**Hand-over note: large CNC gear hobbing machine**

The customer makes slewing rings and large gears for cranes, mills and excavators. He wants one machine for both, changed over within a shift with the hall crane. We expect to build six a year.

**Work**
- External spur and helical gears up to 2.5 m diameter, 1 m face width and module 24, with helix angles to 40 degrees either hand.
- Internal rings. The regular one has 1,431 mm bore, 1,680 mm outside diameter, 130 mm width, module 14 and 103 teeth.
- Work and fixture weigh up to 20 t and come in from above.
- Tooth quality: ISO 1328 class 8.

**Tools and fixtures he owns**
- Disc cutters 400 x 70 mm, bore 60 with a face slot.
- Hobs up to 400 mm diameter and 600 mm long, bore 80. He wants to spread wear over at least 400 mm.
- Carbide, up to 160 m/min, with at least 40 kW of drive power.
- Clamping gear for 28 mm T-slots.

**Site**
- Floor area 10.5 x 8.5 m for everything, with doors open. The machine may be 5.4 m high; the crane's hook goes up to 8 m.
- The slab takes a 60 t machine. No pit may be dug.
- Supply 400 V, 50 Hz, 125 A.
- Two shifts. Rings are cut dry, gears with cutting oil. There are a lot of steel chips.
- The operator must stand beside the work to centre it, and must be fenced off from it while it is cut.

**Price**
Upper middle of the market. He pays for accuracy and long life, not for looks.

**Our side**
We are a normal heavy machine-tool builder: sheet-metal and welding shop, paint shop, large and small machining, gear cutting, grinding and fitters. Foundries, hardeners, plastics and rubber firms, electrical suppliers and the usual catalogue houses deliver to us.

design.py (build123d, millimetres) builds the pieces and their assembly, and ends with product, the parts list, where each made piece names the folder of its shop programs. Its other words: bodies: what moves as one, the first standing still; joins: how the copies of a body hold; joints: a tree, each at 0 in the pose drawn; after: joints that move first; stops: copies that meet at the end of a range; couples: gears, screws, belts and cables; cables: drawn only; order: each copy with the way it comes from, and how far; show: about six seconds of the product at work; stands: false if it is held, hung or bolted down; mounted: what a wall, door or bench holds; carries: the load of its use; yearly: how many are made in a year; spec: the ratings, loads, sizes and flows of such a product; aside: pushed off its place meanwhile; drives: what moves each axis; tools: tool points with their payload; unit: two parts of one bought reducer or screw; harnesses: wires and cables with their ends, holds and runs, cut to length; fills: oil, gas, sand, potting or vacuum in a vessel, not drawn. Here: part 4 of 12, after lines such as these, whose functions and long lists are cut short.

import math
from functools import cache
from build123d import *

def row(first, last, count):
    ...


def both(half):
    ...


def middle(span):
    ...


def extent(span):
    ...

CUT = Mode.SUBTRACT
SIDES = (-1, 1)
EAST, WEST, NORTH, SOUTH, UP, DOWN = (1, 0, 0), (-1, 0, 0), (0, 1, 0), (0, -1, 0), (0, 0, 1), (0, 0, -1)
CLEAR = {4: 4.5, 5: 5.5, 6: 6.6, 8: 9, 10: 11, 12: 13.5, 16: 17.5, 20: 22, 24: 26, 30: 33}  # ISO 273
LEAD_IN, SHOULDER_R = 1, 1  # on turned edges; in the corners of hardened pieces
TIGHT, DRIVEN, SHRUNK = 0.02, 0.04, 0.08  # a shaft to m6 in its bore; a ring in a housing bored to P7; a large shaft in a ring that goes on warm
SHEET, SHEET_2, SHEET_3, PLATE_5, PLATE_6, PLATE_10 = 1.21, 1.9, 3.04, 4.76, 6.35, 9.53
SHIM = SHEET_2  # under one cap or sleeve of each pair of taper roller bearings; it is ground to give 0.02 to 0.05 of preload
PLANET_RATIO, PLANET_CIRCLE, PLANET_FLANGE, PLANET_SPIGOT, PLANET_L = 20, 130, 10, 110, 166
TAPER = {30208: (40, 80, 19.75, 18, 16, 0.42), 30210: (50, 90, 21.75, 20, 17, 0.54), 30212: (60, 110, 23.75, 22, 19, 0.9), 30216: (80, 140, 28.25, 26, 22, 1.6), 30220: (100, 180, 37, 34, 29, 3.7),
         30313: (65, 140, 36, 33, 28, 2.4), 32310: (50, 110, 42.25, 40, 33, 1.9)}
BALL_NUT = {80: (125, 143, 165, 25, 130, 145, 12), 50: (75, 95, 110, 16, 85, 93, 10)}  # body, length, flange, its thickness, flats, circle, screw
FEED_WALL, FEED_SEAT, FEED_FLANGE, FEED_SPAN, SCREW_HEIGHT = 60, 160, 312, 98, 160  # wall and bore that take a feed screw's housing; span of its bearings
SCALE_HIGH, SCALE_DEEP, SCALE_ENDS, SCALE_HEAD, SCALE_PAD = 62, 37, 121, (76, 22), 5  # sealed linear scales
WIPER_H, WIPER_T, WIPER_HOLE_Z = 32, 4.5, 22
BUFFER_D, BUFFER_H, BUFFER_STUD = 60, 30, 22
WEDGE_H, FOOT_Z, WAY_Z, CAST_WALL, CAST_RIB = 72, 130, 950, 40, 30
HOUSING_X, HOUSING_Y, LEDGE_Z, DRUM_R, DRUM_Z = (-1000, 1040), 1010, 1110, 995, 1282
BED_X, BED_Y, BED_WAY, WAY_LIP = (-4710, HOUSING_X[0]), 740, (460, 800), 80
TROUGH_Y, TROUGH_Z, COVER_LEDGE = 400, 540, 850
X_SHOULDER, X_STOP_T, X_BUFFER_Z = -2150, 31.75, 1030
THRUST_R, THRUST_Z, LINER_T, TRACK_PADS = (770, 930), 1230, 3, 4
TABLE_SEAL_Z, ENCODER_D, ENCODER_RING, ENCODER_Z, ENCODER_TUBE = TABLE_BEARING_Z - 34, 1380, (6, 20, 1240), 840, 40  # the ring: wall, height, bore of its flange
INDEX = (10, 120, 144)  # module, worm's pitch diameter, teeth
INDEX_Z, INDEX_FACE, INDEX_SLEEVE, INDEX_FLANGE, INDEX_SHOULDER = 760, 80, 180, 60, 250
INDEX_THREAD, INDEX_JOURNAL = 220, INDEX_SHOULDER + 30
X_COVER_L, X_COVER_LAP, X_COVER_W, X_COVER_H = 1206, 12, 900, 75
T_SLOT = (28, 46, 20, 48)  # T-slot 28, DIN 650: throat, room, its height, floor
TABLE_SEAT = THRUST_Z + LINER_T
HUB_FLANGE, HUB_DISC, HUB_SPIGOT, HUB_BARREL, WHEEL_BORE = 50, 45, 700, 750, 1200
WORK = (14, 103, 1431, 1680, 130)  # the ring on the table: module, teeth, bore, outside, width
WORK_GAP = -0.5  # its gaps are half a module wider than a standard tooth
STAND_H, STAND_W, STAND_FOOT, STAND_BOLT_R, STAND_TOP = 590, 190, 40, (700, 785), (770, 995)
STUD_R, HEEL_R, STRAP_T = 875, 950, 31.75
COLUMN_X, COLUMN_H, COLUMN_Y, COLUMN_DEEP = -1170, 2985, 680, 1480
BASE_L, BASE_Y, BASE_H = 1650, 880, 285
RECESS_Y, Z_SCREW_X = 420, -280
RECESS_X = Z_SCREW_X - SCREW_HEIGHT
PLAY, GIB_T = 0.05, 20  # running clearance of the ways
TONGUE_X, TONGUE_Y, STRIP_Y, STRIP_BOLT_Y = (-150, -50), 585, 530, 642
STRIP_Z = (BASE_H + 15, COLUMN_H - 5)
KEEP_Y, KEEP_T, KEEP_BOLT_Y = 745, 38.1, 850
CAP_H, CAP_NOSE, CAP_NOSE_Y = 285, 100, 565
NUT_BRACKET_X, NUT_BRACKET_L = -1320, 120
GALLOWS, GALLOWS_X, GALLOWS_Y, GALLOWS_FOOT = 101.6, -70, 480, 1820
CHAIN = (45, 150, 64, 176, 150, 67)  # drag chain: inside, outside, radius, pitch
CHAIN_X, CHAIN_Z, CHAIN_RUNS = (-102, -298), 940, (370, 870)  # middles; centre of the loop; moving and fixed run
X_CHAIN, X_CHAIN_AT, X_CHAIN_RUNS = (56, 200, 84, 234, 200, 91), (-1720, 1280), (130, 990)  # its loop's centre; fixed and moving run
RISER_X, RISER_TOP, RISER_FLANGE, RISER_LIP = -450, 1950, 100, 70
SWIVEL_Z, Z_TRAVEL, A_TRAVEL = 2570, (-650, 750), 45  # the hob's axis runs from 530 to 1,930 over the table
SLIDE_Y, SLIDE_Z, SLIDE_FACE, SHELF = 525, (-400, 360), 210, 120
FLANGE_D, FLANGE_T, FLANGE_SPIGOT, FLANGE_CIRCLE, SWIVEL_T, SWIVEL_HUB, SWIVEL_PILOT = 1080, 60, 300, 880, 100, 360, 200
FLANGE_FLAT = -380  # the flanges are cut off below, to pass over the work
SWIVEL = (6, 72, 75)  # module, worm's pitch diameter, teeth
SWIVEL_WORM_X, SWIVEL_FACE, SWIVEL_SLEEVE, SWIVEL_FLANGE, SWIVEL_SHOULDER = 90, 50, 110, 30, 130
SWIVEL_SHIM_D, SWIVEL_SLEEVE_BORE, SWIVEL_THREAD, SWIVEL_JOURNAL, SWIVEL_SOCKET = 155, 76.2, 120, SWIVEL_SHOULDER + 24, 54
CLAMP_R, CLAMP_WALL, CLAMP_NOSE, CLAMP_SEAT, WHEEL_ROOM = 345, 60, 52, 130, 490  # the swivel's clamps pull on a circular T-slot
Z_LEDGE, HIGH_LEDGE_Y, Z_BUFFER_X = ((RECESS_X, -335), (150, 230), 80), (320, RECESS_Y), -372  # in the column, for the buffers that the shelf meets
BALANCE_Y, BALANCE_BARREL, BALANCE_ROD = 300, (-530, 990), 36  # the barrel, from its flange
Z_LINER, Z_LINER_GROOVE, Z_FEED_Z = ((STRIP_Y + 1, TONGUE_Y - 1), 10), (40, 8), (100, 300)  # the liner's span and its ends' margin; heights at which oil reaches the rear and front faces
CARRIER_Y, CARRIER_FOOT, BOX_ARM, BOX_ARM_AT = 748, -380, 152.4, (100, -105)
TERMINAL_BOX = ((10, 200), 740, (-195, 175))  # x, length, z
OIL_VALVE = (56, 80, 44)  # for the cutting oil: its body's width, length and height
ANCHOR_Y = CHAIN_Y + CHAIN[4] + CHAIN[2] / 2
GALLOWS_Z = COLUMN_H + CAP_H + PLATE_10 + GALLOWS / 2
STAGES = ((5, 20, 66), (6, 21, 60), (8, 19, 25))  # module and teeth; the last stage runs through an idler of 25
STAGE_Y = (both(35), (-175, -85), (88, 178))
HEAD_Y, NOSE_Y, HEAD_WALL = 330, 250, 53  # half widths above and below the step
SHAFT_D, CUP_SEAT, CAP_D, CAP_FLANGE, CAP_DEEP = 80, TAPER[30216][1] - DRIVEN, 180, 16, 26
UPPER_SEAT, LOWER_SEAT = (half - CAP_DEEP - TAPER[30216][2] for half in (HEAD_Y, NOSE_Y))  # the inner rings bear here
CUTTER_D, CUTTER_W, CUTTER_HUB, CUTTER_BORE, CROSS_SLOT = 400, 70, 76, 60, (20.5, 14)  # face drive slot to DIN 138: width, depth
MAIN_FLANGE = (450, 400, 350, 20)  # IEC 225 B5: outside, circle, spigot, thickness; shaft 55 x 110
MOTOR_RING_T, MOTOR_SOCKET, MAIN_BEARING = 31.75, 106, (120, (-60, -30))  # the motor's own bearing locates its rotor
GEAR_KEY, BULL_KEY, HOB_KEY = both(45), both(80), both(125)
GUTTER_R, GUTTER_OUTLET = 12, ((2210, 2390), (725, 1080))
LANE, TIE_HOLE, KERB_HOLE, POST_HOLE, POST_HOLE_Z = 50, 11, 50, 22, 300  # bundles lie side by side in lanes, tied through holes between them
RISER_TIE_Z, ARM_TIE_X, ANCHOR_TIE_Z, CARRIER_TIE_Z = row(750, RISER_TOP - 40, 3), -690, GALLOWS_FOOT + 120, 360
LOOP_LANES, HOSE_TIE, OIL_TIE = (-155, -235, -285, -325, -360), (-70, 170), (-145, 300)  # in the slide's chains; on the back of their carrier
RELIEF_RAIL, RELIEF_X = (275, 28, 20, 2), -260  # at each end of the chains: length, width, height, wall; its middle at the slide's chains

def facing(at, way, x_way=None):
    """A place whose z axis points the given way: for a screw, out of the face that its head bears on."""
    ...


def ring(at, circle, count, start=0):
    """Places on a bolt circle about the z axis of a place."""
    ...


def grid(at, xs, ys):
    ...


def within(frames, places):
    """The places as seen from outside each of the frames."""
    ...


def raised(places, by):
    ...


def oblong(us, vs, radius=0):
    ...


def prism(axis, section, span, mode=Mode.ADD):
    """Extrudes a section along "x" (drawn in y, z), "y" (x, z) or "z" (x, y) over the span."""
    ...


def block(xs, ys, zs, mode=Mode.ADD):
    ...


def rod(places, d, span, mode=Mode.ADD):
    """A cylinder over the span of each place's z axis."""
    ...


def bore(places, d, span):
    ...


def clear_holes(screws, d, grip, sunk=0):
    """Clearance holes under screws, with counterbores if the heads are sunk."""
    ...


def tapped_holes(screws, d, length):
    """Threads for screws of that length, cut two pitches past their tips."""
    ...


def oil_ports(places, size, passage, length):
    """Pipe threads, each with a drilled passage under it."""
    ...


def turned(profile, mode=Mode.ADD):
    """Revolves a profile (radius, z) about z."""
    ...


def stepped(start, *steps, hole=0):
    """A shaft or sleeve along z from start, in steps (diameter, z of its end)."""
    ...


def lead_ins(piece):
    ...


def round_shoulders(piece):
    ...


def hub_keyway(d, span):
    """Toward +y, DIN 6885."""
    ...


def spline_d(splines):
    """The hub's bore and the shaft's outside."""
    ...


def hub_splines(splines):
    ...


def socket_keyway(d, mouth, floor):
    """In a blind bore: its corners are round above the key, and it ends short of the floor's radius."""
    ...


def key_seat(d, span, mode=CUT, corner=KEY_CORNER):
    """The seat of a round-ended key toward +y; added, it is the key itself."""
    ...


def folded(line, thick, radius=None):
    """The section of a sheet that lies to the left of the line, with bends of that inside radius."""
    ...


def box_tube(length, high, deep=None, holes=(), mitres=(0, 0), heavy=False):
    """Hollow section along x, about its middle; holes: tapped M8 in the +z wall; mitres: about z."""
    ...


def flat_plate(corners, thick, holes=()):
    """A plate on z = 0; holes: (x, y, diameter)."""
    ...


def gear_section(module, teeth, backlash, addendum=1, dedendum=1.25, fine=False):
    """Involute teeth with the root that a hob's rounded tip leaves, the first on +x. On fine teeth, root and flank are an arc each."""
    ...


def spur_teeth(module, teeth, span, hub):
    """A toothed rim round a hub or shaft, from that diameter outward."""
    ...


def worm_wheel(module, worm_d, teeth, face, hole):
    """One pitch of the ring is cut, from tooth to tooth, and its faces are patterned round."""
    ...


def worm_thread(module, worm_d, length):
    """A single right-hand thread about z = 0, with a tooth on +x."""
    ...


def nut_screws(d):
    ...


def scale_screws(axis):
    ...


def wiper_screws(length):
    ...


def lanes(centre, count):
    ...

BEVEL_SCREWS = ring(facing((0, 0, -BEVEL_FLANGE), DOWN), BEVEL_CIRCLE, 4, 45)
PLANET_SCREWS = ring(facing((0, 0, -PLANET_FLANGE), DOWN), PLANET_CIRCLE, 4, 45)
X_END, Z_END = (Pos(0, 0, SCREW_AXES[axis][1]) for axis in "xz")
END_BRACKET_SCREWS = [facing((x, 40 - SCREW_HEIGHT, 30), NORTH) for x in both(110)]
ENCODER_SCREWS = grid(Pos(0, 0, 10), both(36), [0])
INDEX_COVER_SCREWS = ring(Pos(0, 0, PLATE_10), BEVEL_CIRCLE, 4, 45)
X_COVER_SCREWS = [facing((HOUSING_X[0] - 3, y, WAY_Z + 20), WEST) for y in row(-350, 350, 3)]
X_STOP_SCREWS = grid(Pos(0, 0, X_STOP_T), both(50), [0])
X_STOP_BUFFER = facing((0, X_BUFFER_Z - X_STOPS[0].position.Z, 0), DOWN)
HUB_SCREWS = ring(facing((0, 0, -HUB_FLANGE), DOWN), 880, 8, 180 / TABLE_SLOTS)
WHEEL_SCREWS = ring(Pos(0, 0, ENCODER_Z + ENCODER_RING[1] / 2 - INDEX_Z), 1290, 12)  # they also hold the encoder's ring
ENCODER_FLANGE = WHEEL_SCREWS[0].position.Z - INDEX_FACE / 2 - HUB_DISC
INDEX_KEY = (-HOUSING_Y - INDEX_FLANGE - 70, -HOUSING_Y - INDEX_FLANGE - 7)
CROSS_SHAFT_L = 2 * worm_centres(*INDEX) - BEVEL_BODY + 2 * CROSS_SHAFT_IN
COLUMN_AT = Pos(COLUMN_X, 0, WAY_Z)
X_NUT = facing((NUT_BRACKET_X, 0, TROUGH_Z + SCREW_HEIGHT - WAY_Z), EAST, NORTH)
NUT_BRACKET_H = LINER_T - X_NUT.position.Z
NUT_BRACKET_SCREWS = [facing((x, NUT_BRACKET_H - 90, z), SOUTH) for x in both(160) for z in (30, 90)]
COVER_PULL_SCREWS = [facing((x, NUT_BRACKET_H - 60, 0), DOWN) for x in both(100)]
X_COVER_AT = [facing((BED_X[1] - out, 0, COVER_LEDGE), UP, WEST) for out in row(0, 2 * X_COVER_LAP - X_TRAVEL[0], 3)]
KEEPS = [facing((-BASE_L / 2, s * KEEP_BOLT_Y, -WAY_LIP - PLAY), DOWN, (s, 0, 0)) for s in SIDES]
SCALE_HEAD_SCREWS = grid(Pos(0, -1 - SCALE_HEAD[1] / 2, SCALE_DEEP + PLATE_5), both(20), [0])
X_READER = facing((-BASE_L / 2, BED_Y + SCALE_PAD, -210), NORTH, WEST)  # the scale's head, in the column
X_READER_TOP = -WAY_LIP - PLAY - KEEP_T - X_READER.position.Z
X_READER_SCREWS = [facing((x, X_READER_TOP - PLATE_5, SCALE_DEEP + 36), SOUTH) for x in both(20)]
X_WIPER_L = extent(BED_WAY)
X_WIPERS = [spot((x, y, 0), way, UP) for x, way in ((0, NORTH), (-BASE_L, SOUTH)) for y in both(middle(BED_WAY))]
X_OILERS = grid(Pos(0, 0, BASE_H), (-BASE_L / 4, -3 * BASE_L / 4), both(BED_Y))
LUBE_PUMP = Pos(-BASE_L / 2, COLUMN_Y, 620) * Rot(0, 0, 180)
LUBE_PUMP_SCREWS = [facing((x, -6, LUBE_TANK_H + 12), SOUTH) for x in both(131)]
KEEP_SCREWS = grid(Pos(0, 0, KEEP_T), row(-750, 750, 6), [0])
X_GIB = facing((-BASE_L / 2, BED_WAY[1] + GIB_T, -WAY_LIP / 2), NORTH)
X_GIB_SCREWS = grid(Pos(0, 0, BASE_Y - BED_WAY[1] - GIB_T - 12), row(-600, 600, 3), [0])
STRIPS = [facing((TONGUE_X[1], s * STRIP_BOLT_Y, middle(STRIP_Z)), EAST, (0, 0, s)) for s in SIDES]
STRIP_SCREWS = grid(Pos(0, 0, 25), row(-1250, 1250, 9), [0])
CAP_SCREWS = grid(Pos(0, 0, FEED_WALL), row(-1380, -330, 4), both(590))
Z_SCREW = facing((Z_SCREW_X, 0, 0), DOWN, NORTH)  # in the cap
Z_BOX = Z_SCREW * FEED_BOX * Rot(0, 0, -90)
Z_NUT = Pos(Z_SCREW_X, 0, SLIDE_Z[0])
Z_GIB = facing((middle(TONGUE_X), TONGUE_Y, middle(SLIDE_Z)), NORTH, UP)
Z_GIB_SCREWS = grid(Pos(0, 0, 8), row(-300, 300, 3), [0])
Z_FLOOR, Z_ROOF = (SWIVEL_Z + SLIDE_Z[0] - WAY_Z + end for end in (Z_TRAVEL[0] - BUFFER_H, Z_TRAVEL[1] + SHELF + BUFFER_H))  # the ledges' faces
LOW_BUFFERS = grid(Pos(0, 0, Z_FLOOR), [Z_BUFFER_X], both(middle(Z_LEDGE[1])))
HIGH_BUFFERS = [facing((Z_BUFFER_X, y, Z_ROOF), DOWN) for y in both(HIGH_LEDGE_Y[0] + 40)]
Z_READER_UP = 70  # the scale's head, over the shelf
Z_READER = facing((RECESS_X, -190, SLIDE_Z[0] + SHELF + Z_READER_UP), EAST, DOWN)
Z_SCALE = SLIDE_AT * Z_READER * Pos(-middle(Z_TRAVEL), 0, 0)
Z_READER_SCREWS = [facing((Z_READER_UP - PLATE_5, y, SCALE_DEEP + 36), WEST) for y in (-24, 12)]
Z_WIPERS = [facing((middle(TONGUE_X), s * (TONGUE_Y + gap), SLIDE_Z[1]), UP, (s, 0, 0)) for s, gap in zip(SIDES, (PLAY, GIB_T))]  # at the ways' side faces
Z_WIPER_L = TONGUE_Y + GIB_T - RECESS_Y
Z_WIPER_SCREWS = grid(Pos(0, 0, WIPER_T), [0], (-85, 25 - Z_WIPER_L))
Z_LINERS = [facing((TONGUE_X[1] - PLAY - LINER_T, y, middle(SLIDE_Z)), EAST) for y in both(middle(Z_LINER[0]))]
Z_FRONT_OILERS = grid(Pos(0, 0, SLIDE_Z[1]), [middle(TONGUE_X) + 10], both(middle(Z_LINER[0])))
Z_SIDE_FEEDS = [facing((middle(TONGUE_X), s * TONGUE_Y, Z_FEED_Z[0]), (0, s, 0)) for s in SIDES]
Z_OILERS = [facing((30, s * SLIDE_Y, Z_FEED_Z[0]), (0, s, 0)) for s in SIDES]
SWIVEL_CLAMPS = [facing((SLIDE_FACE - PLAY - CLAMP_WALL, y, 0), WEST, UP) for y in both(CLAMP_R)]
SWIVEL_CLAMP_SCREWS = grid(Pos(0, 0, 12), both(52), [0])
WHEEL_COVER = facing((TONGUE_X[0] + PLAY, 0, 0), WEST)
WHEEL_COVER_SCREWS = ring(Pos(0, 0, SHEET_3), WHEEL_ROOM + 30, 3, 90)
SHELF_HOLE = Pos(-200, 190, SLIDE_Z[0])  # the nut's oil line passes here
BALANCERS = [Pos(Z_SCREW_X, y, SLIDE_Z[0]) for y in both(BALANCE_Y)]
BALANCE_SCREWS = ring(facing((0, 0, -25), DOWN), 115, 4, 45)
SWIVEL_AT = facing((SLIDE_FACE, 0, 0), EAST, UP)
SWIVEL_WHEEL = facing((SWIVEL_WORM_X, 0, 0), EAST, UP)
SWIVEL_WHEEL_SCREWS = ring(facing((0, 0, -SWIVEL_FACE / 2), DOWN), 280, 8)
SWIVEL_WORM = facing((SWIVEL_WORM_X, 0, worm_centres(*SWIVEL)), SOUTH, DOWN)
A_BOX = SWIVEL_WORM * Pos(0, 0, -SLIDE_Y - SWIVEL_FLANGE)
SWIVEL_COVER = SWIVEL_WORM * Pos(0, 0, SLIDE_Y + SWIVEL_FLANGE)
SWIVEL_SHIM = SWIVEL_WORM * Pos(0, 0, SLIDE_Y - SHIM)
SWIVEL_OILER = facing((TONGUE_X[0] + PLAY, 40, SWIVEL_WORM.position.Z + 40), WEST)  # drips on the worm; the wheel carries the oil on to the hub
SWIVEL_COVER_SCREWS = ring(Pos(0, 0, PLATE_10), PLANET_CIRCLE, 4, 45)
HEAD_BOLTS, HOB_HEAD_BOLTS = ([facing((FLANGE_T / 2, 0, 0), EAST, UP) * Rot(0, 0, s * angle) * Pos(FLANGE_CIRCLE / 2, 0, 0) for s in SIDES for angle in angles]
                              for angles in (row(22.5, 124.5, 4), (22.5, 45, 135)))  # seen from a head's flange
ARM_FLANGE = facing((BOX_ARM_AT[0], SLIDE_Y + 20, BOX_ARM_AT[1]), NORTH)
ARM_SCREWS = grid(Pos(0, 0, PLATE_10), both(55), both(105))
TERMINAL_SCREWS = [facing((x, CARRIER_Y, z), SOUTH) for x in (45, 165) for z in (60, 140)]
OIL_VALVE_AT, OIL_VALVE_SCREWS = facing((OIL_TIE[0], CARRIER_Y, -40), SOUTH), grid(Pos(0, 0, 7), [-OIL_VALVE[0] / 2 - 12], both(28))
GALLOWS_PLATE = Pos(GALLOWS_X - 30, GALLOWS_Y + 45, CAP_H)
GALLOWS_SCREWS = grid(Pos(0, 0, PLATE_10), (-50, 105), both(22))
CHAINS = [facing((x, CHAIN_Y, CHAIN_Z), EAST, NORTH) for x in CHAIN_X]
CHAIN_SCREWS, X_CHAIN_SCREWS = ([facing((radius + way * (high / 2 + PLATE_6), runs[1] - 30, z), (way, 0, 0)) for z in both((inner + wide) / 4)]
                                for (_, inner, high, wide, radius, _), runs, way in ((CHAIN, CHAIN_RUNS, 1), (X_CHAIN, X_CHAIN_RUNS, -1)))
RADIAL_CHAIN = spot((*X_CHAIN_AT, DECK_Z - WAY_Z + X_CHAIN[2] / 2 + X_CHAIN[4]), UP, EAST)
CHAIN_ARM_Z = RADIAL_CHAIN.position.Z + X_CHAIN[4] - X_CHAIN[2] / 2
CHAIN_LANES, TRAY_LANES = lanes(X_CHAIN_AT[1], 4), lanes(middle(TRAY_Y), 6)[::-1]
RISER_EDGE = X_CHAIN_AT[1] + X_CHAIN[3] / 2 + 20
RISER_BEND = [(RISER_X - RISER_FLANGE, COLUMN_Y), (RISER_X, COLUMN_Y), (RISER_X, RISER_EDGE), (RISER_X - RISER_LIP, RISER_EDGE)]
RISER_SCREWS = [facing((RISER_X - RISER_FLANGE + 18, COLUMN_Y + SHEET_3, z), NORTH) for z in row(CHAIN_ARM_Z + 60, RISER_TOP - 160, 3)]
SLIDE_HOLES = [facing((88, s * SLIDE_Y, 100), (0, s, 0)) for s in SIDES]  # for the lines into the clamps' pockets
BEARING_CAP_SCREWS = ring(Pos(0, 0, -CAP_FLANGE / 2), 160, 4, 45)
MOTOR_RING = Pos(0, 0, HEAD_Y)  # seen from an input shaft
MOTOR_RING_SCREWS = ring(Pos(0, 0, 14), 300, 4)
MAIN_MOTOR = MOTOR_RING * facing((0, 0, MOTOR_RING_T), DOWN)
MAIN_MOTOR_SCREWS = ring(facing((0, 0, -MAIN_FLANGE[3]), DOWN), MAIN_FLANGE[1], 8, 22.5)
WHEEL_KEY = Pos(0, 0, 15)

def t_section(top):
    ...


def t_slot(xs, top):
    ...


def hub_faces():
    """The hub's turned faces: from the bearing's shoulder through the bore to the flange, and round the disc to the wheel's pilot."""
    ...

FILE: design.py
def make_wheel_hub():
    (sleeve, rim), barrel, lip = hub_faces(), HUB_BARREL / 2, WHEEL_BORE / 2 - 40
    top, disc, bottom = rim[0][1], rim[1][1], rim[-1][1]
    with BuildPart() as hub:
        turned([*sleeve, (barrel, -HUB_FLANGE, 25), (barrel, top, 25), *rim, (lip, bottom), (lip, disc, 15), (barrel, disc, 25)])
        clear_holes(HUB_SCREWS, 24, HUB_FLANGE)
        clear_holes(within(Pos(0, 0, INDEX_Z - TABLE_SEAT), WHEEL_SCREWS), 20, ENCODER_FLANGE + HUB_DISC)
    return hub.part


def make_encoder_ring():
    wall, high, hole = ENCODER_RING
    with BuildPart() as drum:
        stepped(-high / 2, (ENCODER_D + 2 * wall, high / 2), hole=hole)
        bore(Pos(), ENCODER_D, (-high / 2, high / 2 - ENCODER_FLANGE))
        clear_holes(raised(WHEEL_SCREWS, INDEX_Z - ENCODER_Z), 20, ENCODER_FLANGE)
    return drum.part


def make_encoder_head():
    with BuildPart() as head:
        stepped(ENCODER_D / 2 + ENCODER_RING[0] + 0.5 - HOUSING_Y, (ENCODER_TUBE - 0.1, 0), (26, 30))
        prism("z", oblong(both(50), both(28), 20), (0, 10))
        clear_holes(ENCODER_SCREWS, 8, 10)
    return head.part


def make_index_wheel():
    with BuildPart() as wheel:
        worm_wheel(*INDEX, INDEX_FACE, WHEEL_BORE)
        tapped_holes(WHEEL_SCREWS, 20, 90)
    return wheel.part

def make_index_worm():
    journal, out = INDEX_JOURNAL, HOUSING_Y + INDEX_FLANGE
    with BuildPart() as worm:
        stepped(-out - 75, (55 + TIGHT, -out), (70, -journal), (TAPER[30216][0] + TIGHT, -INDEX_SHOULDER), (92, INDEX_SHOULDER), (TAPER[30216][0] + TIGHT, journal))
        lead_ins(worm)
        add(worm_thread(*INDEX[:2], INDEX_THREAD))
        round_shoulders(worm)
        key_seat(55, INDEX_KEY, corner=0)  # this end stays soft
    return worm.part


def make_index_sleeve():
    inner = INDEX_SHOULDER - HOUSING_Y
    with BuildPart() as sleeve:
        stepped(inner, (INDEX_SLEEVE - PLAY, 0), (FEED_FLANGE, INDEX_FLANGE), hole=125)
        bore(Pos(), TAPER[30216][1] - TIGHT, (inner, inner + TAPER[30216][2]))
        lead_ins(sleeve)
        clear_holes(raised(INDEX_COVER_SCREWS, INDEX_FLANGE), 16, INDEX_FLANGE + PLATE_10)
    return sleeve.part


def round_cover(d, thick, screws, screw):
    with BuildPart() as cover:
        rod(Pos(), d, (0, thick))
        clear_holes(screws, screw, thick)
    return cover.part


def make_index_sleeve_cover():
    return round_cover(FEED_FLANGE + 16, PLATE_10, INDEX_COVER_SCREWS, 16)


def shim(outside, hole, screws, screw):
    with BuildPart() as washer:
        stepped(0, (outside, SHIM), hole=hole + 1)
        bore([Pos(place.position.X, place.position.Y, 0) for place in screws], CLEAR[screw], (0, SHIM))
    return washer.part


def make_index_shim():
    return shim(FEED_FLANGE, INDEX_SLEEVE, INDEX_COVER_SCREWS, 16)  # shim, sleeve and cover go on with flange sealant


def make_cross_shaft():
    with BuildPart() as shaft:
        rod(Pos(), 42, (0, CROSS_SHAFT_L))
        chamfer(shaft.edges().filter_by(GeomType.CIRCLE), 1.5)
    return shaft.part


# ---- Fixture and work
def make_fixture_stand():
    with BuildPart() as stand:
        prism("y", [(510, 0), (830, 0), (830, STAND_FOOT), (STAND_TOP[1], STAND_H - 100), (STAND_TOP[1], STAND_H), (STAND_TOP[0], STAND_H),
                    (STAND_TOP[0], STAND_H - 110, 60), (510, 130, 60)], both(STAND_W / 2))
        prism("y", [(560, STAND_FOOT, 20), (1100, STAND_FOOT), (1100, STAND_H - 100), (830, STAND_H - 100, 20), (560, 115, 40)], both(STAND_W / 2 - CAST_RIB), CUT)
        t_slot(STAND_TOP, STAND_H)
        clear_holes([Pos(r, 0, STAND_FOOT) for r in STAND_BOLT_R], 24, STAND_FOOT)
    return stand.part


def make_t_nut():
    with BuildPart() as nut:  # DIN 508; z = 0 is the table's face
        block(both(22), both(22), (-46, -28))
        block(both(22), both(13.85), (-28, -10))
        bore(Pos(), 24, (0, -46))
    return nut.part


def make_t_bolt():
    with BuildPart() as bolt:  # DIN 787; z = 0 is the slot's mouth
        block(both(22), both(22), (-46, -28))
        rod(Pos(), 24, (-28, 192))
    return bolt.part


def make_clamp_strap():
    return flat_plate([(-75, -18), (-45, -32), (105, -32, 6), (105, 32, 6), (-45, 32), (-75, 18)], STRAP_T, [(0, 0, CLEAR[24]), (HEEL_R - STUD_R, 0, 16)])


def make_clamp_heel():
    with BuildPart() as heel:
        stepped(-15, (T_SLOT[0] - 0.5, 0), (50, WORK[4]), (15.9, WORK[4] + 20))
    return heel.part


def make_work_ring():
    module, teeth, hole, outside, wide = WORK
    r, pitch = outside / 2, module * teeth / 2
    with BuildPart() as work:
        turned([(hole / 2, 0), (r, 0), (r, 40), (r - 22, wide / 2, 20), (r, wide - 40), (r, wide - 14), (r - 8, wide - 14), (r - 8, wide), (hole / 2, wide)])
        prism("z", gear_section(module, teeth, WORK_GAP * module, (hole / 2 + 2 * module - pitch) / module, 0.6), (0, wide), CUT)
    return work.part


# ---- Column
def make_column():
    inner, back, bays = COLUMN_Y - CAST_WALL, CAST_WALL - COLUMN_DEEP, row(BASE_H, COLUMN_H - 40, 6)
    side = [(back, inner, 20), (TONGUE_X[0] - 50, inner, 20), (TONGUE_X[0] - 50, RECESS_Y + CAST_WALL, 20), (RECESS_X - CAST_WALL, RECESS_Y + CAST_WALL, 50)]
    with BuildPart() as column:
        prism("z", oblong((-BASE_L, 0), both(BASE_Y), 15), (-WAY_LIP - PLAY, BASE_H))
        block((-BASE_L, 0), (-BED_WAY[1] - PLAY, BED_WAY[1] + GIB_T), (-2 * WAY_LIP, LINER_T), CUT)
        prism("z", [(-COLUMN_DEEP, -COLUMN_Y, 60), (TONGUE_X[1], -COLUMN_Y), (TONGUE_X[1], COLUMN_Y), (-COLUMN_DEEP, COLUMN_Y, 60)], (BASE_H, COLUMN_H))
        block((TONGUE_X[0], 0), (-TONGUE_Y - PLAY, TONGUE_Y + GIB_T), (BASE_H, COLUMN_H), CUT)  # the slide's ways
        prism("z", oblong((RECESS_X, 100), both(RECESS_Y), 20), (BASE_H, COLUMN_H), CUT)
        prism("z", oblong((RECESS_X, -100), both(RECESS_Y), 20), (0, BASE_H), CUT)
        with Locations(*[(0, 0, z) for z in bays[:-1]]):  # cells between the ribs, each with a core hole in the back
            prism("z", side + [(x, -y, r) for x, y, r in side[::-1]], (0, bays[1] - bays[0] - CAST_RIB), CUT)
            prism("x", oblong(both(260), (110, 390), 100), (-COLUMN_DEEP, back), CUT)
        prism("z", oblong((-1130, -640), both(380), 120), (0, COLUMN_H), CUT)
        for span in ((-1585, -1255), (-1215, -870), (-830, RECESS_X - CAST_WALL)):
            prism("y", oblong(span, (60, BASE_H - CAST_WALL), 30), both(BASE_Y - CAST_WALL), CUT)
        prism("x", oblong(both(260), (80, 220), 50), (-BASE_L, -1100), CUT)
        for s in SIDES:  # the base's horns are cored from the lowest cell
            for span in ((-830, RECESS_X), (-385, -CAST_WALL)):
                prism("y", oblong(span, (60, BASE_H - CAST_WALL), 30), (s * (RECESS_Y + CAST_WALL), s * (BASE_Y - CAST_WALL)), CUT)
            prism("z", oblong((-350, -215), sorted((s * 480, s * 620)), 30), (BASE_H - 2 * CAST_WALL, BASE_H), CUT)
        bore([facing((-800, 0, COLUMN_H - 330), NORTH)], 110, both(COLUMN_Y))  # for the lifting bar
        for s in SIDES:
            block(Z_LEDGE[0], [s * y for y in Z_LEDGE[1]], (Z_FLOOR - Z_LEDGE[2], Z_FLOOR))
            block(Z_LEDGE[0], [s * y for y in HIGH_LEDGE_Y], (Z_ROOF, Z_ROOF + Z_LEDGE[2]))
        tapped_holes(LOW_BUFFERS + HIGH_BUFFERS, 10, BUFFER_STUD)
        oil_ports(X_OILERS, "G1/8", 8.5, BASE_H)
        tapped_holes(within(X_WIPERS, wiper_screws(X_WIPER_L)) + within(LUBE_PUMP, LUBE_PUMP_SCREWS), 6, 16)
        tapped_holes(within(COLUMN_AT.inverse() * Z_SCALE, scale_screws("z")), 6, 50)
        tapped_holes(RISER_SCREWS, 10, 35)
        tapped_holes(within(KEEPS, KEEP_SCREWS), 20, 70)
        clear_holes(within(X_GIB, X_GIB_SCREWS), 10, 48, 12)
        tapped_holes(within(STRIPS, STRIP_SCREWS), 24, 65)
        tapped_holes(raised(CAP_SCREWS, COLUMN_H), 24, 100)
        tapped_holes(within(X_NUT, NUT_BRACKET_SCREWS), 20, 120)
        tapped_holes(within(Pos(0, 0, COLUMN_H) * Z_SCREW * Z_END, END_BRACKET_SCREWS), 16, 65)
    return column.part


def make_way_liner():
    with BuildPart() as liner:
        prism("z", oblong(both(BASE_L / 2 - 10), both(extent(BED_WAY) / 2 - 10), 10), (0, LINER_T))
        with GridLocations(BASE_L / 2, 0, 2, 1):
            prism("z", oblong(both(6), both(extent(BED_WAY) / 2 - 45), 6), (0, LINER_T), CUT)  # oil grooves
    return liner.part


def make_keep_plate():
    holes = [(screw.position.X, 0, CLEAR[20]) for screw in KEEP_SCREWS]
    holes += [(screw.position.X, screw.position.Y, 8) for screw in within(KEEPS[1].inverse() * X_READER, X_READER_SCREWS)]
    return flat_plate(oblong(both(BASE_L / 2 - 15), (KEEP_BOLT_Y - BASE_Y, KEEP_BOLT_Y - KEEP_Y)), KEEP_T, holes)


X_READER_BEND = [(-SCALE_HEAD[1] - 3, SCALE_DEEP), (X_READER_TOP, SCALE_DEEP), (X_READER_TOP, SCALE_DEEP + 50)]
Z_READER_BEND, Z_READER_WIDE = [(-SCALE_HEAD[0] / 2, SCALE_DEEP), (Z_READER_UP, SCALE_DEEP), (Z_READER_UP, SCALE_DEEP + 50)], (-38, 26)


def make_x_scale_bracket():
    with BuildPart() as bracket:
        prism("x", folded(X_READER_BEND, PLATE_5), both(SCALE_HEAD[0] / 2))
        clear_holes(SCALE_HEAD_SCREWS, 6, PLATE_5)
        clear_holes(X_READER_SCREWS, 8, PLATE_5)
    return bracket.part


def make_z_scale_bracket():
    with BuildPart() as bracket:
        prism("y", folded(Z_READER_BEND, PLATE_5), Z_READER_WIDE)
        clear_holes(SCALE_HEAD_SCREWS, 6, PLATE_5)
        clear_holes(Z_READER_SCREWS, 8, PLATE_5)
    return bracket.part


def make_column_gib():
    with BuildPart() as gib:  # ground to fit
        block(both(BASE_L / 2 - 15), both(WAY_LIP / 2 - 2), (PLAY - GIB_T, 0))
        bore(X_GIB_SCREWS, 10, (0, -100))
    return gib.part


def nut_bracket_outline():
    under = NUT_BRACKET_SCREWS[0].position.Y
    return [(-200, NUT_BRACKET_H), (-200, under), (-105, under, 20), (-105, -95, 50), (105, -95, 50), (105, under, 20), (200, under), (200, NUT_BRACKET_H)]


def make_x_nut_bracket():
    with BuildPart() as bracket:
        prism("z", nut_bracket_outline(), (0, NUT_BRACKET_L))
        bore(Pos(), BALL_NUT[80][0], (0, NUT_BRACKET_L))
        tapped_holes(nut_screws(80), 12, 45)
        clear_holes(NUT_BRACKET_SCREWS, 20, 90)
        clear_holes(COVER_PULL_SCREWS, 8, NUT_BRACKET_L)
    return bracket.part


def make_x_stop_plate():
    holes = [(screw.position.X, 0, CLEAR[20]) for screw in X_STOP_SCREWS] + [(0, X_STOP_BUFFER.position.Y, 10)]
    return flat_plate([(-90, -35, 10), (90, -35, 10), (50, 160, 20), (-50, 160, 20)], X_STOP_T, holes)


def make_buffer():
    with BuildPart() as buffer:
        turned([(0, -BUFFER_STUD), (5, -BUFFER_STUD), (5, 0), (BUFFER_D / 2, 0), (BUFFER_D / 2, BUFFER_H, 6), (0, BUFFER_H)])
    return buffer.part


def make_x_cover(k):
    def section(inset):
        half, high = X_COVER_W / 2 - 8 * (2 - k) - inset, X_COVER_H - 8 * (2 - k) - inset
        return [(-half, 0), (half, 0), (half, high), (0, high + 20), (-half, high)]

    with BuildPart() as box:
        prism("x", section(0), (0, X_COVER_L))
        if k < 2:
            prism("x", section(-4.7), (X_COVER_L - 20, X_COVER_L))  # the next box rides on this rim
        prism("x", section(3), (6, X_COVER_L - (12 if k == 2 else 0)), CUT)
        if k:
            prism("x", section(7.7), (0, 6), CUT)  # wiper
        else:
            block((0, 3), both(400), (0, WAY_Z - COVER_LEDGE + 36))
            clear_holes(within(X_COVER_AT[0].inverse(), X_COVER_SCREWS), 8, 3)
        if k == 2:
            tapped_holes(within(X_COVER_AT[2].inverse() * COLUMN_AT * X_NUT, COVER_PULL_SCREWS), 8, 130)
    return box.part


def make_way_strip():
    with BuildPart() as strip:
        block(both(extent(STRIP_Z) / 2), (STRIP_BOLT_Y - COLUMN_Y, STRIP_BOLT_Y - STRIP_Y), (0, -TONGUE_X[1]))
        clear_holes(STRIP_SCREWS, 24, 25, 25)
    return strip.part


def make_column_cap():
    side = [(-COLUMN_DEEP, COLUMN_Y, 60), (TONGUE_X[1], COLUMN_Y, 10), (TONGUE_X[1], CAP_NOSE_Y, 10), (CAP_NOSE, CAP_NOSE_Y, 15)]
    with BuildPart() as cap:
        prism("z", side + [(x, -y, r) for x, y, r in side[::-1]], (0, CAP_H))
        well = [(CAST_RIB - COLUMN_DEEP, COLUMN_Y - CAST_RIB, 30), (-200, COLUMN_Y - CAST_RIB, 30), (-200, 460, 30), (CAP_NOSE - CAST_RIB, 460, 30)]
        prism("z", well + [(x, -y, r) for x, y, r in well[::-1]], (FEED_WALL, CAP_H), CUT)  # the Z drive lies in it
        prism("z", oblong((-1280, -780), both(400), 120), (0, FEED_WALL), CUT)
        bore(Z_SCREW, FEED_SEAT, (0, -FEED_WALL))
        tapped_holes(within(Z_BOX, BEVEL_SCREWS), 16, 120)
        clear_holes([Pos(Z_SCREW_X, y, FEED_WALL) for y in both(BALANCE_Y)], 30, FEED_WALL)
        clear_holes(CAP_SCREWS, 24, FEED_WALL)
        tapped_holes(within(GALLOWS_PLATE, GALLOWS_SCREWS), 12, 45)
    return cap.part


# ---- Vertical slide and swivel
def make_vertical_slide():
    back, face, axis = TONGUE_X[0] + PLAY, SLIDE_FACE - PLAY, facing((0, 0, 0), EAST)
    with BuildPart() as slide:
        prism("x", oblong(both(SLIDE_Y), SLIDE_Z, 10), (back, face))
        block((back, Z_LINERS[0].position.X), both(TONGUE_Y), SLIDE_Z)
        rod(axis, FLANGE_D, (CAP_NOSE + 10, face))
        block((0, face), both(SLIDE_Y), (-FLANGE_D, SLIDE_Z[0]), CUT)
        prism("z", oblong((RECESS_X + 30, 0), both(RECESS_Y - 20), 30), (SLIDE_Z[0], SLIDE_Z[0] + SHELF))  # for the nut and the cylinders
        with Locations(ARM_FLANGE):
            prism("z", oblong(both(85), both(130), 10), (-60, 0))
        bore(axis, WHEEL_ROOM, (back, SWIVEL_WORM_X + SWIVEL_FACE / 2 + PLAY))
        bore(axis, SWIVEL_HUB, (0, SLIDE_FACE))
        for s in SIDES:
            prism("x", oblong(sorted((s * (CLAMP_R - 68), s * (CLAMP_R + 68))), (-260, 160), 30), (back, face - CLAMP_WALL), CUT)
        bore(SWIVEL_WORM, SWIVEL_SLEEVE, both(SLIDE_Y))
        bore(SWIVEL_SHIM, SWIVEL_SHIM_D + 3, (0, SHIM))
        oil_ports([SWIVEL_OILER], "G1/8", 8.5, SWIVEL_WORM_X - back - 25)
        tapped_holes(within(A_BOX, PLANET_SCREWS) + within(SWIVEL_COVER, SWIVEL_COVER_SCREWS), 8, 55)
        bore(Z_NUT, BALL_NUT[80][0], (0, SHELF))
        bore(BALANCERS, 81, (0, SHELF))
        bore(SHELF_HOLE, 16.5, (0, SHELF))
        tapped_holes(within(Z_NUT, nut_screws(80)) + within(BALANCERS, BALANCE_SCREWS), 12, 45)
        bore(SWIVEL_CLAMPS, CLAMP_NOSE, (0, -CLAMP_WALL))
        tapped_holes(within(SWIVEL_CLAMPS, SWIVEL_CLAMP_SCREWS), 8, 25)
        with Locations(Z_READER):
            prism("x", oblong((-15, SCALE_HIGH + 15), (0, SCALE_DEEP + 8), 10), (0, Z_READER_UP + SHELF), CUT)  # the scale passes the shelf
        tapped_holes(within(Z_READER, Z_READER_SCREWS), 8, 25)
        tapped_holes(within(Z_WIPERS, Z_WIPER_SCREWS) + within(WHEEL_COVER, WHEEL_COVER_SCREWS), 6, 16)
        oil_ports(Z_OILERS, "G1/8", 8.5, 45)
        bore([facing((back, y, Z_OILERS[0].position.Z), WEST) for y in both(SLIDE_Y - 45)], 19, (0, back - Z_OILERS[0].position.X - 12))  # oil to the ways
        bore(Z_SIDE_FEEDS, 8.5, (0, SLIDE_Y - 45 - TONGUE_Y))  # and on to the side face and the gib
        oil_ports(Z_FRONT_OILERS, "G1/8", 8.5, SLIDE_Z[1] - Z_FEED_Z[1])
        bore(within(Z_LINERS, [Pos(0, Z_FEED_Z[1] - middle(SLIDE_Z), 0)]), 13, (0, -48))  # to the liners
        bore(SLIDE_HOLES, 36, (0, CLAMP_R - SLIDE_Y))
        tapped_holes(within(Z_GIB, Z_GIB_SCREWS), 10, 35)
        tapped_holes(within(ARM_FLANGE, ARM_SCREWS), 12, 45)
    return slide.part


def make_slide_gib():
    with BuildPart() as gib:  # ground to fit
        block(both(extent(SLIDE_Z) / 2), both(extent(TONGUE_X) / 2 - 2), (0, GIB_T - PLAY))
        clear_holes(Z_GIB_SCREWS, 10, 8, 12)
        bore(Z_GIB.inverse() * Z_SIDE_FEEDS[1], 8.5, (0, GIB_T))  # for oil
    return gib.part


def make_slide_liner():
    """The head's overhang presses it on the way strip; it is renewed when worn."""
    (span, margin), (long, wide) = Z_LINER, Z_LINER_GROOVE
    with BuildPart() as liner:
        prism("z", oblong(both(extent(span) / 2), both(extent(SLIDE_Z) / 2 - margin), 5), (0, LINER_T))
        with Locations(*[(0, z, 0) for z in row(*both(Z_FEED_Z[1] - middle(SLIDE_Z)), 5)]):
            prism("z", oblong(both(long / 2), both(wide / 2), wide / 2), (0, LINER_T), CUT)  # oil grooves; the top one is fed
    return liner.part


def make_z_wiper():
    """Its lip runs round the way's rear, side and front faces."""
    oiler = middle(Z_LINER[0]) - TONGUE_Y
    with BuildPart() as wiper:
        block(both(extent(TONGUE_X) / 2), (-Z_WIPER_L, 0), (0, WIPER_T))
        prism("z", oblong(both(23), (oiler - GIB_T - 13, oiler + 13), 13), (0, WIPER_T), CUT)  # round the metering unit
        with Locations(*Z_WIPER_SCREWS):
            CounterSinkHole(CLEAR[6] / 2, 1.12 * 6, counter_sink_angle=90)
    return wiper.part


def make_swivel_plate():
    seat = SWIVEL_WORM_X + SWIVEL_FACE / 2 - SLIDE_FACE
    with BuildPart() as plate:
        stepped(seat - 30, (SWIVEL_PILOT - 2 * PLAY, seat), (SWIVEL_HUB - 0.06, 0), (FLANGE_D, SWIVEL_T), hole=120)
        block((-FLANGE_D, FLANGE_FLAT), both(FLANGE_D), (0, SWIVEL_T), CUT)
        bore(Pos(), FLANGE_SPIGOT, (SWIVEL_T - 16, SWIVEL_T))
        turned([(CLAMP_R + across, -z) for across, z in t_section(0)], CUT)
        tapped_holes(within(SWIVEL_AT.inverse() * SWIVEL_WHEEL, SWIVEL_WHEEL_SCREWS), 16, 100)
        tapped_holes(within(SWIVEL_AT.inverse() * Pos(SLIDE_FACE + SWIVEL_T, 0, 0), HEAD_BOLTS + HOB_HEAD_BOLTS[1::3] + HOB_HEAD_BOLTS[2::3]), 30, 80)  # the heads share the top two
    return plate.part


def make_spring_clamp():
    throat, room, high, floor = T_SLOT
    under = -CLAMP_WALL - PLAY - floor + high - 0.1
    with BuildPart() as clamp:  # drawn released
        stepped(under, (throat - 4, 5 - CLAMP_WALL), (CLAMP_NOSE - 0.1, 0), (124, 12), (86, 120))
        prism("z", oblong(both(throat / 2 - 2), both(room / 2 - 2), 10), (under, under - high + 2))  # hammer head
        clear_holes(SWIVEL_CLAMP_SCREWS, 8, 12)
    return clamp.part


def make_swivel_wheel_cover():
    return round_cover(WHEEL_ROOM + 54, SHEET_3, WHEEL_COVER_SCREWS, 6)


def make_swivel_wheel():
    with BuildPart() as wheel:
        worm_wheel(*SWIVEL, SWIVEL_FACE, SWIVEL_PILOT)
        clear_holes(SWIVEL_WHEEL_SCREWS, 16, SWIVEL_FACE)
    return wheel.part


def make_swivel_worm():
    journal, end = SWIVEL_JOURNAL, 15 - SLIDE_Y - SWIVEL_FLANGE
    with BuildPart() as worm:
        stepped(end, (TAPER[30210][0] + TIGHT, -SWIVEL_SHOULDER), (52, SWIVEL_SHOULDER), (TAPER[30210][0] + TIGHT, journal))
        rod([Pos(0, 0, z) for z in both(SWIVEL_SHOULDER - 10)], 59, both(10))  # the bearings' shoulders
        bore(Pos(), 32, (end, end + SWIVEL_SOCKET))
        lead_ins(worm)
        add(worm_thread(*SWIVEL[:2], SWIVEL_THREAD))
        round_shoulders(worm)
        turned([(24.5, end), (26, end), (26, 4 - journal), (24.5, -4 - journal)], CUT)  # the bearing slides up to its seat
        socket_keyway(32, end, end + SWIVEL_SOCKET)
    return worm.part


def make_swivel_sleeve():
    inner = SWIVEL_SHOULDER - SLIDE_Y
    with BuildPart() as sleeve:
        stepped(inner, (SWIVEL_SLEEVE - PLAY, 0), (SWIVEL_SHIM_D, SWIVEL_FLANGE), hole=SWIVEL_SLEEVE_BORE)
        bore(Pos(), TAPER[30210][1] - TIGHT, (inner, inner + TAPER[30210][2]))
        bore(Pos(), PLANET_SPIGOT, (SWIVEL_FLANGE - 13, SWIVEL_FLANGE))
        lead_ins(sleeve)
        clear_holes(raised(SWIVEL_COVER_SCREWS, SWIVEL_FLANGE), 8, SWIVEL_FLANGE + PLATE_10)
    return sleeve.part


def make_swivel_sleeve_cover():
    return round_cover(160, PLATE_10, SWIVEL_COVER_SCREWS, 8)


def make_swivel_shim():
    return shim(SWIVEL_SHIM_D, SWIVEL_SLEEVE, SWIVEL_COVER_SCREWS, 8)


def make_balance_barrel():
    low, high = BALANCE_BARREL
    with BuildPart() as barrel:
        stepped(low, (80, -25), (140, 0), (80, high))
        bore(Pos(), 63, (low + 15, high - 40))
        bore(Pos(), BALANCE_ROD + 0.2, (0, high))
        bore(Pos(), 10, (low, 0))  # vent
        clear_holes(BALANCE_SCREWS, 12, 25)
    return barrel.part


def make_balance_rod():
    piston = SWIVEL_Z + Z_TRAVEL[0] + SLIDE_Z[0] + BALANCE_BARREL[1] - 50 - WAY_Z - COLUMN_H
    with BuildPart() as piston_rod:
        stepped(piston - 40, (62.8, piston), (BALANCE_ROD, 0), (30, FEED_WALL + 35))
        bore(Pos(), 12, (piston, FEED_WALL))  # the oil comes down through the rod
        bore(Pos(), 5.5, (FEED_WALL, FEED_WALL + 35))  # throttle, should a hose burst
        bore(facing((0, 0, piston + 5), EAST), 8, both(BALANCE_ROD / 2))
    return piston_rod.part


# ---- The cables' way to the slide
def make_arm_flange():
    return flat_plate(oblong(both(85), both(130), 10), PLATE_10, [(screw.position.X, screw.position.Y, CLEAR[12]) for screw in ARM_SCREWS])


def make_box_arm():
    return box_tube(CARRIER_Y - ARM_FLANGE.position.Y - PLATE_10, BOX_ARM)


def make_oil_valve():
    """The cutting oil comes from +y; the hob head's hose is coupled on at -y."""
    wide, long, high = OIL_VALVE
    with BuildPart() as valve:
        prism("z", oblong(both(wide / 2), both(long / 2), 6), (0, high))
        rod(facing((0, 0, high / 2), EAST), 16, (0, wide / 2 + 56))
        prism("x", oblong(both(22), (6, high - 6), 4), (wide / 2 + 6, wide / 2 + 50))  # coil
        with Locations(facing((0, 0, high / 2), SOUTH)):
            stepped(long / 2, (30, long / 2 + 14), (36, long / 2 + 50))
            bore(Pos(), 20, (long / 2 + 26, long / 2 + 50))
        prism("z", oblong((-wide / 2 - 24, 0), both(long / 2), 6), (0, 7))
        clear_holes(OIL_VALVE_SCREWS, 8, 7)
    return valve.part


def make_chain_carrier():
    (back, front), _, (low, high) = TERMINAL_BOX
    top, left, right = CARRIER_TIE_Z + 25, RELIEF_X - RELIEF_RAIL[0] / 2, LOOP_LANES[0] + 45
    with BuildPart() as carrier:
        prism("y", [(front, low), (front, high), (back, high), (right, top, 15), (left, top, 15), (left, CARRIER_FOOT, 15), (back, CARRIER_FOOT, 15), (back, low, 15)], (CARRIER_Y, CARRIER_Y + PLATE_10))
        clear_holes(TERMINAL_SCREWS, 10, PLATE_10)
        tapped_holes(within(OIL_VALVE_AT, OIL_VALVE_SCREWS), 8, 16)
        bore([facing((x, CARRIER_Y, z), NORTH) for (at, z), holes in ((HOSE_TIE, 3), (OIL_TIE, 2)) for x in lanes(at, holes)], TIE_HOLE, (0, PLATE_10))
    return carrier.part

def make_terminal_box():
    (back, front), length, (low, high) = TERMINAL_BOX
    ys = (CARRIER_Y + PLATE_10, CARRIER_Y + PLATE_10 + length)
    with BuildPart() as box:
        prism("x", oblong(ys, (low, high), 6), (back, front))
        prism("x", oblong((ys[0] + 8, ys[1] - 8), (low + 8, high - 8), 6), (front, front + 8))  # lid
        block((back + 2, front - 2), (ys[0] + 14, ys[1] - 2), (low + 2, high - 2), CUT)
        tapped_holes(TERMINAL_SCREWS, 10, 35)
    return box.part


def make_gallows_plate():
    return flat_plate(oblong((-72, 127), both(40), 8), PLATE_10, [(screw.position.X, screw.position.Y, CLEAR[12]) for screw in GALLOWS_SCREWS])


def make_gallows_beam():
    return box_tube(ANCHOR_Y - GALLOWS / 2 - GALLOWS_Y, GALLOWS, mitres=(0, 45))


def make_gallows_post():
    return box_tube(GALLOWS_Z - GALLOWS_FOOT, GALLOWS, mitres=(0, 45))


def make_relief_rail():
    """Holds the cables in the middle of the chain's opening."""
    length, wide, high, wall = RELIEF_RAIL
    with BuildPart() as rail:
        prism("x", folded([(wide / 2, 0), (wide / 2, high), (-wide / 2, high), (-wide / 2, 0)], wall), both(length / 2))
        bore(grid(Pos(), row(*both(length / 2 - LANE / 4), 11), [0]), TIE_HOLE, (0, high))
    return rail.part


def make_chain_anchor():
    with BuildPart() as anchor:
        prism("y", oblong((RELIEF_X - RELIEF_RAIL[0] / 2, -5), (GALLOWS_FOOT - 80, ANCHOR_TIE_Z + 25), 8), (ANCHOR_Y, ANCHOR_Y + PLATE_6))
        clear_holes(within(CHAINS, CHAIN_SCREWS), 8, PLATE_6)
    return anchor.part


def drag_chain(sizes, runs, screws):
    inner_high, inner_wide, high, wide, radius, pitch = sizes

    def band(thick):
        r = radius + thick / 2
        return folded([(-r, runs[0]), (-r, -r), (r, -r), (r, runs[1])], thick, radius - thick / 2)

    links = [Pos(s * radius, pitch * (k + 0.5), 0) for s, run in zip(SIDES, runs) for k in range((run - 60) // pitch)] + ring(Pos(), 2 * radius, 14, 180 / 14)[7:]
    with BuildPart() as chain:
        prism("z", band(high), both(wide / 2))
        prism("z", band(inner_high), both(inner_wide / 2), CUT)
        tapped_holes(screws, 8, 16)
        with Locations(*links):
            Box(1.5 * high, 0.5 * pitch, inner_wide, mode=CUT)  # between the cross bars
    return chain.part


def make_drag_chain():
    return drag_chain(CHAIN, CHAIN_RUNS, CHAIN_SCREWS)


def make_radial_drag_chain():
    return drag_chain(X_CHAIN, X_CHAIN_RUNS, X_CHAIN_SCREWS)


def make_cable_riser():
    with BuildPart() as riser:
        prism("z", folded(RISER_BEND, SHEET_3, GUTTER_R), (CHAIN_ARM_Z, RISER_TOP))
        clear_holes(RISER_SCREWS, 10, SHEET_3)
        bore([facing((RISER_X, CHAIN_LANES[-1] + LANE * (0.5 - k), z), WEST) for k in range(14) for z in RISER_TIE_Z], TIE_HOLE, (0, SHEET_3))
    return riser.part


def make_chain_arm():
    screws = [screw.position for screw in within(RADIAL_CHAIN, X_CHAIN_SCREWS)]
    tip = screws[0].X - 30
    return flat_plate([(RISER_X - RISER_FLANGE, COLUMN_Y), (RISER_X, COLUMN_Y), (RISER_X, RISER_EDGE), (tip, RISER_EDGE, 10), (tip, 2 * X_CHAIN_AT[1] - RISER_EDGE, 10)], PLATE_6,
                      [(screw.X, screw.Y, CLEAR[8]) for screw in screws])


# ---- What both heads share
def head_flange(bolts):
    rod(facing((0, 0, 0), EAST), FLANGE_D, (0, FLANGE_T))
    block((0, FLANGE_T), both(FLANGE_D), (-FLANGE_D, FLANGE_FLAT), CUT)
    rod(facing((0, 0, 0), EAST), FLANGE_SPIGOT - 0.05, (0, -15))
    clear_holes(bolts, 30, FLANGE_T / 2, FLANGE_T / 2)


def shim_seats(caps):
    return raised(caps[::2], -CAP_FLANGE - SHIM)


def cap_seats(caps):
    bore(caps, CAP_D, (0, -CAP_FLANGE))
    bore(shim_seats(caps), CAP_D, (0, SHIM))
    bore(caps, CUP_SEAT, (0, -HEAD_WALL))
    tapped_holes(within(caps, BEARING_CAP_SCREWS), 8, 25)


def motor_seat(ring_at):
    bore(ring_at, CUP_SEAT, (0, -HEAD_WALL))
    tapped_holes(within(ring_at, MOTOR_RING_SCREWS), 12, 45)


def hub_gear(module, teeth, face, hub, d=SHAFT_D, splines=0):
    """Its bore has so many splines, or else a keyway."""
    d = spline_d(splines)[0] if splines else d
    boss = d + (29 if splines else 26)
    with BuildPart() as gear:
        stepped(hub[0], (boss, hub[1]), hole=0 if splines else d)
        lead_ins(gear)
        spur_teeth(module, teeth, face, boss - 13)
        fillet([edge for edge in gear.edges().filter_by(GeomType.CIRCLE).filter_by_position(Axis.Z, *face) if edge.is_closed and abs(edge.radius - boss / 2) < 1e-6], SHOULDER_R)
        if splines:
            prism("z", (hub_splines(splines) + Face(Wire.make_circle(d / 2))).face(), hub, CUT)
        else:
            hub_keyway(d, hub)
    return gear.part


def spacer(length, d=SHAFT_D):
    with BuildPart() as sleeve:
        stepped(0, (d + 20, length), hole=d + 2 * PLAY)
        lead_ins(sleeve)
        hub_keyway(d, (0, length))
    return sleeve.part


def make_input_shaft():
    end = HEAD_Y + MOTOR_RING_T - 8
    with BuildPart() as shaft:
        stepped(CAP_DEEP - HEAD_Y, (SHAFT_D + TIGHT, -UPPER_SEAT), (82, UPPER_SEAT), (SHAFT_D + TIGHT, end))
        rod([Pos(0, 0, z) for z in both(UPPER_SEAT - 15)], 89, both(15))  # the bearings' shoulders
        bore(Pos(), 55 + TIGHT + PLAY, (end, end - MOTOR_SOCKET))  # the motor's shaft slides in, greased, and is free to grow
        lead_ins(shaft)
        spur_teeth(*STAGES[0][:2], STAGE_Y[0], SHAFT_D)
        round_shoulders(shaft)
        socket_keyway(55, end, end - MOTOR_SOCKET)
    return shaft.part


def make_second_shaft():
    with BuildPart() as shaft:
        stepped(CAP_DEEP - HEAD_Y, (SHAFT_D + TIGHT, -UPPER_SEAT), (100, STAGE_Y[0][0]), (SHAFT_D + TIGHT, HEAD_Y - CAP_DEEP))
        lead_ins(shaft)
        spur_teeth(*STAGES[1][:2], STAGE_Y[1], SHAFT_D)
        round_shoulders(shaft)
        with Locations(WHEEL_KEY):
            key_seat(SHAFT_D, GEAR_KEY)
    return shaft.part


def make_second_wheel():
    return hub_gear(*STAGES[0][::2], STAGE_Y[0], (STAGE_Y[0][0], CUTTER_HUB))


def make_bearing_cap():
    """Caps, shims, motor rings, the idler pin and the gear case's lid go on with flange sealant."""
    with BuildPart() as cap:
        stepped(-CAP_DEEP, (CUP_SEAT - PLAY, -CAP_FLANGE), (CAP_D - 2, 0))
        bore(Pos(), 124, (-CAP_DEEP, -10))
        lead_ins(cap)
        clear_holes(BEARING_CAP_SCREWS, 8, CAP_FLANGE / 2, CAP_FLANGE / 2)
    return cap.part


def make_cap_shim():
    return shim(CAP_D - 2, TAPER[30216][1], BEARING_CAP_SCREWS, 8)


def make_motor_ring():
    with BuildPart() as adapter:
        stepped(-CAP_DEEP, (CUP_SEAT - PLAY, 0), (MAIN_FLANGE[0] + 10, MOTOR_RING_T), hole=110)
        bore(Pos(), 124, (-CAP_DEEP, -CAP_FLANGE))
        bore(Pos(), MAIN_FLANGE[2], (MOTOR_RING_T, MOTOR_RING_T - 6.5))
        lead_ins(adapter)
        clear_holes(MOTOR_RING_SCREWS, 12, 14, 14)
        tapped_holes(within(MOTOR_RING.inverse() * MAIN_MOTOR, MAIN_MOTOR_SCREWS), 16, 45)
    return adapter.part
